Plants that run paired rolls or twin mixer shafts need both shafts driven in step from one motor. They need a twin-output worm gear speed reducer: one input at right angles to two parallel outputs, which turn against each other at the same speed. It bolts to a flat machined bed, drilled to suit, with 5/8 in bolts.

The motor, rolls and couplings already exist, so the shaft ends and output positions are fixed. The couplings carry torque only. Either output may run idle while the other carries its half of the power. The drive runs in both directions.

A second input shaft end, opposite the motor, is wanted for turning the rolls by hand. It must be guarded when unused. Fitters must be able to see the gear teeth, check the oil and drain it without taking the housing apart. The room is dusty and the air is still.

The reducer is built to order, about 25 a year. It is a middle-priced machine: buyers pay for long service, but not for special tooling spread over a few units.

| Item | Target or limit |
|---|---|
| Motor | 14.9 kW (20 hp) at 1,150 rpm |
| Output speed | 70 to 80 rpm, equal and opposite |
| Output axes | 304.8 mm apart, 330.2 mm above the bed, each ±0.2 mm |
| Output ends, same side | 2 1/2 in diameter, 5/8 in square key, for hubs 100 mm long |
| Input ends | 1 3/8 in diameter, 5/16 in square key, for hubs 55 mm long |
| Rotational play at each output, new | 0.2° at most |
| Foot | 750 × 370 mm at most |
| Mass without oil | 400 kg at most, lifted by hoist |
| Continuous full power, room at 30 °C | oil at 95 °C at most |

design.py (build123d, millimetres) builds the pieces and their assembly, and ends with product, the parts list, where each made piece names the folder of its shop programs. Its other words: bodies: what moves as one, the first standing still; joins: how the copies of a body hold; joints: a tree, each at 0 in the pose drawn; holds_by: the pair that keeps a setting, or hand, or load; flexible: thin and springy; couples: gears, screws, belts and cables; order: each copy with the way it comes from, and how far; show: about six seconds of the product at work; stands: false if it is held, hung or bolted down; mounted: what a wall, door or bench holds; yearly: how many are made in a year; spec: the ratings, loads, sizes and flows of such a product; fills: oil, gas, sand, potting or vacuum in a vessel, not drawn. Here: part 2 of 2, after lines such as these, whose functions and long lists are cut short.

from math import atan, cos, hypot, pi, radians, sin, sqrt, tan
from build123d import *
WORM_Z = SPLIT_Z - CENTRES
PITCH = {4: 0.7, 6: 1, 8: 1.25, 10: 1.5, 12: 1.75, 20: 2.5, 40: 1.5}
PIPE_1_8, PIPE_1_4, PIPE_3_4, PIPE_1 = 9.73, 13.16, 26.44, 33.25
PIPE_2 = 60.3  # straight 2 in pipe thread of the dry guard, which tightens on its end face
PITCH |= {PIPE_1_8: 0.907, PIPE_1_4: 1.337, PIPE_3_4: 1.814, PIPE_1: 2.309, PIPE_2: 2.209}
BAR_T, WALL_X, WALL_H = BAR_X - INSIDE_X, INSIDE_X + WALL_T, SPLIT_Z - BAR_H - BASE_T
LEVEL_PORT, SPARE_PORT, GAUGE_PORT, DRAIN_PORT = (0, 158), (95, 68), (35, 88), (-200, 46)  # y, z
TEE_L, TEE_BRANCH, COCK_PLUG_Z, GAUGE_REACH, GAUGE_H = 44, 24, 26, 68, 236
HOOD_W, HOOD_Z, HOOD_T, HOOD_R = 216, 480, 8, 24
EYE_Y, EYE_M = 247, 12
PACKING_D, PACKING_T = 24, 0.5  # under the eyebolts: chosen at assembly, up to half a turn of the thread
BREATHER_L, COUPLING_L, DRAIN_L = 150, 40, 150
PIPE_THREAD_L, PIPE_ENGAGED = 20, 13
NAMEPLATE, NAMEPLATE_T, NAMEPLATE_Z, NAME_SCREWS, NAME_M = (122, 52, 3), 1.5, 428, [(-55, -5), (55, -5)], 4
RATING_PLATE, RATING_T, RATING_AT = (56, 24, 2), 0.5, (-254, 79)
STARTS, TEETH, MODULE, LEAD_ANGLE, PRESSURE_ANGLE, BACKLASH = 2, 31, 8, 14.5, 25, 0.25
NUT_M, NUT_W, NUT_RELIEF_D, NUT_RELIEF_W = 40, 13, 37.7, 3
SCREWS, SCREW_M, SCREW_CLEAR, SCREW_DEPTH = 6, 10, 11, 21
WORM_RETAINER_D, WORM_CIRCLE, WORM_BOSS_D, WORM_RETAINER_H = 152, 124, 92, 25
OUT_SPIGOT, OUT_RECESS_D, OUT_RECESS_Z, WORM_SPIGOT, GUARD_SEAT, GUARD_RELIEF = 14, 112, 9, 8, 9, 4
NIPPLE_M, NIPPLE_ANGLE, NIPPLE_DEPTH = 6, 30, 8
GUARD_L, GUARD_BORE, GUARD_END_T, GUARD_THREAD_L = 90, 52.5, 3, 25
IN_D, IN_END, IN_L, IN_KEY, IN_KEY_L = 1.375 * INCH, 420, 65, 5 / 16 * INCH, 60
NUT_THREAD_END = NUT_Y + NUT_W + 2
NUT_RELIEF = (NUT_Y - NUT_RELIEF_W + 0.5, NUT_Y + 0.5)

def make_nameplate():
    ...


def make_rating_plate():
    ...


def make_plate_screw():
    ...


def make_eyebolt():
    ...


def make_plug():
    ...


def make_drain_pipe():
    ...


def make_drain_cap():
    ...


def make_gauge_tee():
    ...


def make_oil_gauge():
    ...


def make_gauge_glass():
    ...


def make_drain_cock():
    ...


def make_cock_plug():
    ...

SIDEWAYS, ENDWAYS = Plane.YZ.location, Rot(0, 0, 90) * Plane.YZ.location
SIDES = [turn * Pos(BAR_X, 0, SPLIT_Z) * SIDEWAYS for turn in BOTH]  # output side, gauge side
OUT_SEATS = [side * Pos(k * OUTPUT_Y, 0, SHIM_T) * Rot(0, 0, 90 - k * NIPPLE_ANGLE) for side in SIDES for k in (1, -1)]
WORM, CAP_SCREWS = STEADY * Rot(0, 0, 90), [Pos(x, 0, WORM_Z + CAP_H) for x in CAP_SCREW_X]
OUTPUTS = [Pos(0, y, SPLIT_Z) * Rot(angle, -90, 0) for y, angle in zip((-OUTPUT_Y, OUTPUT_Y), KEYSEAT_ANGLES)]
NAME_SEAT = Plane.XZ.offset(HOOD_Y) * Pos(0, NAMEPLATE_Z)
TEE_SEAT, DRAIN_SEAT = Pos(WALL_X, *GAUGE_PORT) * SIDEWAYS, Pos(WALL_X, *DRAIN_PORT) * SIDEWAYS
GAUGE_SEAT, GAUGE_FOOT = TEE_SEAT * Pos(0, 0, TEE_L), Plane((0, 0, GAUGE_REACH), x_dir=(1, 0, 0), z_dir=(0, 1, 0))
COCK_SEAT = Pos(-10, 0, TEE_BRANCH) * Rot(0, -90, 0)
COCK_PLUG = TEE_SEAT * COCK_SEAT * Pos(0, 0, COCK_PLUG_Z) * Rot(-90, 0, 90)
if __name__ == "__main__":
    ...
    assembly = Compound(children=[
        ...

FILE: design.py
        Pos(0, -EYE_Y, HOOD_Z + PACKING_T) * Rot(0, 0, 90) * make_eyebolt(),  # Eyebolt-1
        Pos(0, EYE_Y, HOOD_Z + PACKING_T) * Rot(0, 0, 90) * make_eyebolt(),  # Eyebolt-2
        Pos(-WALL_X, *LEVEL_PORT) * Rot(0, -90, 0) * make_plug(),  # Pipe plug-1
        Pos(WALL_X, *SPARE_PORT) * SIDEWAYS * make_plug(),  # Pipe plug-2
        DRAIN_SEAT * make_drain_pipe(),  # Drain pipe-1
        DRAIN_SEAT * Pos(0, 0, DRAIN_L - PIPE_ENGAGED) * make_drain_cap(),  # Drain cap-1
        TEE_SEAT * make_gauge_tee(),  # Gauge tee-1
        GAUGE_SEAT * make_oil_gauge(),  # Oil gauge-1
        GAUGE_SEAT * GAUGE_FOOT.offset(6).location * make_gauge_glass(),  # Gauge glass-1
        TEE_SEAT * COCK_SEAT * make_drain_cock(),  # Drain cock-1
        COCK_PLUG * make_cock_plug(),  # Cock plug-1
        NAME_SEAT * make_nameplate(),  # Nameplate-1
        *[NAME_SEAT * Pos(*at, NAMEPLATE_T) * make_plate_screw() for at in NAME_SCREWS],  # Plate screw
        SIDES[0] * Pos(*RATING_AT) * make_rating_plate(),  # Rating plate-1
    ])

BLUE, STEEL = "#2f86dc paint", "mild steel S235"  # epoxy; blue bought parts get it as a top coat after assembly
UP, DOWN = (0, 0, 1), (0, 0, -1)
SIDE_WAY, END_WAY = {1: (-1, 0, 0), 2: (1, 0, 0)}, {1: (0, -1, 0), 2: (0, 1, 0)}
WHEELS = {1: "Left-hand wheel-1", 2: "Right-hand wheel-1"}
FLANGES, WORM_RETAINERS = {1: "flange-1", 2: "input flange-1"}, {1: "Worm retainer-1", 2: "Input retainer-1"}
FLOAT_RINGS = ["Floating bearing inner ring-1", "Floating bearing outer ring-1"]


def copies(name, count, batch=1):
    return [f"{name}-{(batch - 1) * count + k}" for k in range(1, count + 1)]


def thread(d, z0, z1, male=True, place=Location()):
    return {"male": male, "d": d, "pitch": PITCH[d], "from": (place * Pos(0, 0, z0)).position, "to": (place * Pos(0, 0, z1)).position}


def made(name, material=STEEL, finish=BLUE, **more):
    return {name: {"folder": name.lower().replace(" ", "_").replace("-", "_"), "material": material, "finish": finish, **more}}


def fitting(bought, finish, *threads):
    return {"bought": bought, "finish": finish, "material": "brass" if finish == "brass" else "steel", "threads": threads}


def barrel_nipple(size, d, length):
    ends = [thread(d, z, z + PIPE_THREAD_L) for z in (0, length - PIPE_THREAD_L)]
    return fitting(f"taper-threaded pipe nipple EN 10241, R {size} BSPT, {length} long", BLUE, *ends)


def put(names, way, travel):
    return {"put": [names] if isinstance(names, str) else names, "from": way, "travel": travel}


def group(name, first, *steps):
    return {"group": name, "steps": [{"put": [first]}, *steps]}


def wheel_set(n):
    """Built on the press, then lowered into the half bores and into mesh."""
    ends = [(n, SIDE_WAY[1]), (n + 2, SIDE_WAY[2])]
    return [group(f"wheel {n}", f"Wheel hub-{n}", put(WHEELS[n], SIDE_WAY[2], 90), put(copies("Spring pin", 2, n), SIDE_WAY[1], 45),
                  *[put(copies(name, SCREWS, n), SIDE_WAY[1], 45) for name in ("Rim lock washer", "Rim screw")]),
            group(f"wheel set {n}", f"Output shaft-{n}", put(f"Wheel key-{n}", OUTPUTS[n - 1].x_axis.direction, 20),
                  put(f"@wheel {n}", SIDE_WAY[1], 360), *[put(f"Spacer-{k}", way, 260) for k, way in ends],
                  *[put([f"Output bearing cone-{k}", f"Output bearing cup-{k}"], way, 200) for k, way in ends]),
            put(f"@wheel set {n}", UP, 160)]


def worm_set():
    """Built upright on the bench, the needle ring over a foil on the thread; then slid in from the input end."""
    return [group("cartridge", "Cartridge-1", *[put([f"Worm bearing cone-{n}", f"Worm bearing cup-{n}"], END_WAY[2], 90) for n in (1, 2)]),
            group("worm set", "Worm shaft-1", put("@cartridge", END_WAY[2], 180), put("Lock nut-1", END_WAY[2], 120),
                  put("Steady bearing-1", END_WAY[1], 450), put(FLOAT_RINGS, END_WAY[1], 140), put("Circlip-1", END_WAY[1], 120)),
            put("@worm set", END_WAY[2], 780)]


def put_nipple(n):
    """Screwed in on the bench: its angled head can't turn past the bearing bar."""
    return put(f"Grease nipple-{n}", OUT_SEATS[n - 1].x_axis.direction, 30)


def close_bore(shim, retainer, screws, way):  # with a film of sealant on the joint faces
    return [put(shim, way, 160), put(retainer, way, 170), put(screws, way, 45)]


# Continuous, oil-tight MIG fillets, inside and out; the inner ones run up to the split and are faced with it
WELDS = [("Guard tube-1", "Guard end-1"), ("Pedestal-1", "Base plate-1"), ("Drain pad-1", "Rear wall-1"), ("Drain pad-1", "Base plate-1")]
for n, wall in ((1, "Front wall-1"), (2, "Rear wall-1")):
    WELDS += [(wall, "Base plate-1"), (f"End wall-{n}", "Base plate-1"), (f"Lower bar-{n}", wall), (f"Upper {FLANGES[n]}", "Hood-1"),
              (f"Lower {FLANGES[n]}", f"End wall-{n}"), (f"Hood side-{n}", f"Upper bar-{n}")]
    WELDS += [(f"{name}-{n}", "Hood-1") for name in ("Hood side", "Upper bar", "Eye boss")]
    WELDS += [(name, other) for name in copies("Rib", 2, n) for other in ("Base plate-1", wall, f"Lower bar-{n}")]
    WELDS += [(name, other) for name in copies("End wall", 2) for other in (wall, f"Lower bar-{n}")]
    WELDS += [(f"{half} {flange}", f"{half} bar-{n}") for half in ("Lower", "Upper") for flange in FLANGES.values()]
PRESSED = [(FLOAT_RINGS[0], "Worm shaft-1")]
for n in (1, 2):  # rims, spacers and cones are warmed and shrunk on; bought parts are drawn at their nominal sizes
    PRESSED += [(pin, seat) for pin in copies("Spring pin", 2, n) for seat in (WHEELS[n], f"Wheel hub-{n}")]
    PRESSED += [(f"{name}-{k}", f"Output shaft-{n}") for name in ("Spacer", "Output bearing cone") for k in (n, n + 2)]
    PRESSED += [(WHEELS[n], f"Wheel hub-{n}"), (f"Wheel hub-{n}", f"Output shaft-{n}"), (f"Dowel-{n}", f"Lower {FLANGES[n]}"),
                (f"Worm bearing cone-{n}", "Worm shaft-1"), (f"Output seal-{n}", f"Open retainer-{n}"), (f"Worm seal-{n}", WORM_RETAINERS[n])]

product = {
    "name": "Twin-output worm gear speed reducer",
    "yearly": 25,
    "pieces": {
        **made("Base plate"), **made("Front wall"), **made("End wall"), **made("Rib"), **made("Lower bar"), **made("Lower flange"),
        **made("Rear wall"), **made("Drain pad"), **made("Lower input flange"), **made("Upper input flange"),
        **made("Upper bar"), **made("Upper flange"), **made("Hood"), **made("Hood side"), **made("Eye boss"), **made("Pedestal"),
        **made("Worm shaft", "nitriding steel 31CrMoV9", "steel", threads=[thread(NUT_M, NUT_RELIEF[1], NUT_THREAD_END)]),
        **made("Output shaft", "alloy steel 42CrMo4", "steel"),
        **made("Left-hand wheel", "bronze CuSn12", "bronze"), **made("Right-hand wheel", "bronze CuSn12", "bronze"),
        **made("Wheel hub", "steel C45", "steel"), **made("Spacer", finish="steel"), **made("Pedestal cap", finish="steel"),
        **made("Open retainer"), **made("Blind retainer"), **made("Cartridge"), **made("Input retainer"),
        **made("Worm retainer", threads=[thread(PIPE_2, GUARD_SEAT + GUARD_RELIEF, WORM_RETAINER_H, False)]),
        **made("Output shim", "steel DC01", "steel"), **made("Worm shim", "steel DC01", "steel"),
        **made("Guard tube", threads=[thread(PIPE_2, 0, GUARD_THREAD_L)]), **made("Guard end"),
        **made("Cover"), **made("Gasket", "rubber NBR", "black rubber"),
        **made("Nameplate", "aluminium 5052-H32", "aluminium"), **made("Rating plate", "brass C260", "brass"),
        **{f"Output bearing {ring}": fitting("tapered roller bearing 32214, 70 x 125 x 33.25", "steel") for ring in ("cone", "cup")},
        **{f"Worm bearing {ring}": fitting("tapered roller bearing 31308, 40 x 90 x 25.25", "steel") for ring in ("cone", "cup")},
        "Steady bearing": fitting("needle roller bearing RNA 4914, 80 x 100 x 30", "steel"),  # ring and needles as one
        **{f"Floating bearing {ring} ring": fitting("deep groove ball bearing 6309 C3, 45 x 100 x 25", "steel") for ring in ("inner", "outer")},
        "Circlip": {"bought": "external retaining clip DIN 471, 45 x 1.75", "material": "spring steel", "finish": "blackened steel", "flexible": True},
        "Lock nut": fitting("bearing lock nut with locking screw KMFE 8, M40 x 1.5", "steel", thread(NUT_M, 0, NUT_W, False)),
        "Pedestal screw": {"bought": "ISO4017 M10x80"},
        "Pedestal lock washer": fitting("spring lock washer DIN 127 B 10", "steel"),
        "Output seal": {"bought": "radial shaft lip seal 65 x 85 x 10 FKM", "material": "rubber FKM", "finish": BLUE},
        "Worm seal": {"bought": "radial shaft double lip seal 38 x 55 x 8 FKM", "material": "rubber FKM", "finish": "black rubber"},
        "Wheel key": fitting("parallel key DIN 6885 A 22 x 14 x 80", "steel"),
        "Joint bolt": {"bought": "ISO4017 M20x130", "finish": BLUE},
        "Lock washer": fitting("spring lock washer DIN 127 B 20", BLUE),
        "Flange bolt": {"bought": "ISO4017 M12x30", "finish": BLUE},
        "Retainer screw": {"bought": "ISO4017 M10x30", "finish": BLUE},
        "Cartridge screw": {"bought": "ISO4017 M10x40", "finish": BLUE},
        "Rim screw": {"bought": "ISO4017 M10x30"},  # with thread-locking compound
        "Rim lock washer": fitting("spring lock washer DIN 127 B 10", "steel"),
        "Spring pin": fitting("heavy slotted spring pin ISO 8752, 10 x 30", "blackened steel"),
        "Cover screw": {"bought": "ISO4017 M8x20", "finish": BLUE},
        "Plate screw": {"bought": "ISO7045 M4x8", "finish": BLUE},
        "Dowel": {"bought": "ISO2338 10x28", "finish": BLUE},
        "Eyebolt": fitting("forged shoulder eyebolt M12", BLUE, thread(EYE_M, 0, -20)),
        "Packing washer": fitting("steel packing washer for M12 eyebolt, 24 outside, 0.5 thick", BLUE),
        "Grease nipple": fitting("45 degree grease nipple DIN 71412 B M6", "zinc steel", thread(NIPPLE_M, 0, -5.5)),
        "Pipe plug": fitting("square head taper pipe plug R 1/4 BSPT", BLUE, thread(PIPE_1_4, 3, -10)),
        "Breather pipe": barrel_nipple("3/4", PIPE_3_4, BREATHER_L),
        "Drain pipe": barrel_nipple("1", PIPE_1, DRAIN_L),
        "Pipe coupling": fitting("pipe coupling Rp 3/4", BLUE, thread(PIPE_3_4, 0, COUPLING_L, False)),
        "Breather": fitting("filter breather with changeable 10 micron element, R 3/4 BSPT", "zinc steel", thread(PIPE_3_4, -3, -PIPE_THREAD_L)),
        "Drain cap": fitting("pipe cap Rp 1", BLUE, thread(PIPE_1, 0, PIPE_THREAD_L, False)),
        "Gauge tee": fitting("street tee R 1/4 BSPT with Rp 1/8 branch", "brass", thread(PIPE_1_4, 3, -10),
                             thread(PIPE_1_4, TEE_L, TEE_L - 11, False), thread(PIPE_1_8, 0, -8, False, COCK_SEAT)),
        "Oil gauge": fitting("vented elbow oil level gauge with union, R 1/4 BSPT", "brass", thread(PIPE_1_4, 0, -9)),
        "Gauge glass": {"bought": "vented elbow oil level gauge with union, R 1/4 BSPT", "material": "glass", "finish": "clear"},
        "Drain cock": fitting("drain cock R 1/8 BSPT", "brass", thread(PIPE_1_8, 3, -6)),
        "Cock plug": fitting("drain cock R 1/8 BSPT", "brass"),
    },
    "bodies": {
        "housing": ["Base plate-1"],
        "worm": ["Worm shaft-1", *copies("Worm bearing cone", 2), "Lock nut-1", FLOAT_RINGS[0], "Circlip-1"],
        **{f"output {n}": [f"Output shaft-{n}", f"Wheel key-{n}", f"Wheel hub-{n}", WHEELS[n], *copies("Rim screw", SCREWS, n),
                           *copies("Rim lock washer", SCREWS, n), *copies("Spring pin", 2, n),
                           *[f"{name}-{k}" for name in ("Spacer", "Output bearing cone") for k in (n, n + 2)]] for n in (1, 2)},
        "cock": ["Cock plug-1"],
    },
    "joins": [*[[*pair, "weld"] for pair in WELDS], *[[*pair, "press"] for pair in PRESSED], ["Rating plate-1", "Upper bar-1", "glue"]],
    "joints": [
        {"name": "input", "type": "hinge", "on": "housing", "moves": "worm", "at": WORM.position, "axis": END_WAY[2]},
        *[{"name": f"output {n}", "type": "hinge", "on": "housing", "moves": f"output {n}", "at": OUTPUTS[n - 1].position,
           "axis": SIDE_WAY[2]} for n in (1, 2)],
        {"name": "cock", "type": "hinge", "on": "housing", "moves": "cock", "at": COCK_PLUG.position, "axis": UP,
         "holds_by": ["Drain cock-1", "Cock plug-1"]},  # a sprung taper plug without stops, drawn straight
    ],
    "couples": [{"follows": f"output {n}", "drive": "input", "ratio": way * STARTS / TEETH, "between": [WHEELS[n], "Worm shaft-1"]}
                for n, way in ((1, 1), (2, -1))],
    "order": [
        {"put": ["Base plate-1"]}, put("Pedestal-1", UP, 30),
        put(copies("End wall", 2), UP, 30), put("Front wall-1", SIDE_WAY[1], 90), put("Rear wall-1", SIDE_WAY[2], 90),
        put("Drain pad-1", SIDE_WAY[2], 80), put(copies("Lower bar", 2), UP, 110),
        *[put(copies("Rib", 2, n), SIDE_WAY[n], 80) for n in (1, 2)],
        *[put(f"Lower {FLANGES[n]}", END_WAY[n], 50) for n in (1, 2)],
        group("hood", "Hood-1", put(copies("Eye boss", 2), DOWN, 160), put(copies("Hood side", 2), DOWN, 160),
              put(copies("Upper bar", 2), DOWN, 110), *[put(f"Upper {FLANGES[n]}", END_WAY[n], 30) for n in (1, 2)]),
        group("guard", "Guard tube-1", put("Guard end-1", END_WAY[1], 20)),
        # Here both halves are relieved, faced, bolted together, reamed, bored, parted and painted: steps of their pieces
        *worm_set(), put("Pedestal cap-1", UP, 170), *[put(copies(name, 2), UP, 180) for name in ("Pedestal lock washer", "Pedestal screw")],
        # Seals go on greased, over a thin sleeve that covers the keyseat
        *[group(f"worm retainer {n}", WORM_RETAINERS[n], put(f"Worm seal-{n}", END_WAY[n], 40)) for n in (1, 2)],
        *close_bore("Worm shim-2", "@worm retainer 2", copies("Cartridge screw", SCREWS), END_WAY[2]),
        *close_bore("Worm shim-1", "@worm retainer 1", copies("Retainer screw", SCREWS, 5), END_WAY[1]),
        *wheel_set(1), *wheel_set(2),
        put("@hood", UP, 160), put(copies("Dowel", 2), UP, 170),  # the hood on a film of joint compound
        put(copies("Lock washer", 6), UP, 70), put(copies("Joint bolt", 6), UP, 190), put(copies("Flange bolt", 4), UP, 45),
        *[group(f"open retainer {n}", f"Open retainer-{n}", put(f"Output seal-{n}", SIDE_WAY[1], 30), put_nipple(n)) for n in (1, 2)],
        *[group(f"blind retainer {n}", f"Blind retainer-{n}", put_nipple(n + 2)) for n in (1, 2)],
        *[step for n in (1, 2) for step in close_bore(f"Output shim-{n}", f"@open retainer {n}", copies("Retainer screw", SCREWS, n), SIDE_WAY[1])],
        *[step for n in (3, 4) for step in close_bore(f"Output shim-{n}", f"@blind retainer {n - 2}", copies("Retainer screw", SCREWS, n), SIDE_WAY[2])],
        put("@guard", END_WAY[1], 100),
        # Pipe threads, and the screws and eyebolts that pass through the hood, go in with thread sealant
        *[put(f"Pipe plug-{n}", SIDE_WAY[n], 80) for n in (1, 2)],
        put("Drain pipe-1", SIDE_WAY[2], 90), put("Drain cap-1", SIDE_WAY[2], 30), put("Gauge tee-1", SIDE_WAY[2], 80),
        put(["Drain cock-1", "Cock plug-1"], END_WAY[1], 20), put(["Oil gauge-1", "Gauge glass-1"], SIDE_WAY[2], 40),
        put("Gasket-1", UP, 20), put("Cover-1", UP, 20), put(copies("Cover screw", 6), UP, 30),
        put("Breather pipe-1", UP, 30), put("Pipe coupling-1", UP, 30), put("Breather-1", UP, 30),
        put(copies("Packing washer", 2), UP, 40), put(copies("Eyebolt", 2), UP, 40),
        put("Nameplate-1", END_WAY[1], 50), put(copies("Plate screw", 2), END_WAY[1], 50), put("Rating plate-1", SIDE_WAY[1], 40),
        # Last, the gears are run in under rising load until the flanks have bedded, and the sump is flushed
    ],
    "show": [{"move": {"input": 180 * TEETH / STARTS}, "seconds": 6, "steady": True}],
    "stands": False,
    "mounted": ["Base plate-1"],
    # VG 460, up to the level plug, where the worm's thread dips 14 deep; the output bearings take a polyglycol grease
    "fills": [{"in": "Base plate-1", "of": "polyglycol oil", "litres": 13.2}],
    "spec": {
        "mates": [["Output shaft-1", "keyed shaft 2 1/2 in"], ["Output shaft-2", "keyed shaft 2 1/2 in"],
                  ["Worm shaft-1", "keyed shaft 1 3/8 in", [0, IN_END - IN_L, WORM_Z], END_WAY[2]]],
        "flows": [{"of": "oil", "bar": 0.01, "in": TEE_SEAT.position, "out": (TEE_SEAT * COCK_SEAT * Pos(0, 0, 55)).position,
                   "open": {"cock": 90}, "shut": {"cock": 0}, "bore": 4}],
        "watts": 14900,  # shaft power: 1150 rpm in, 74 rpm out, shared by both outputs
        "loads": [{"joint": "input", "newton_metres": 124}, *[{"joint": f"output {n}", "newton_metres": 865} for n in (1, 2)]],
        "work": [{"drive": "input", "by": "motor", "out": f"output {n}", "travel": 360 * STARTS / TEETH, "newtons": 865000,
                  "rated": 124000} for n in (1, 2)],
    },
}
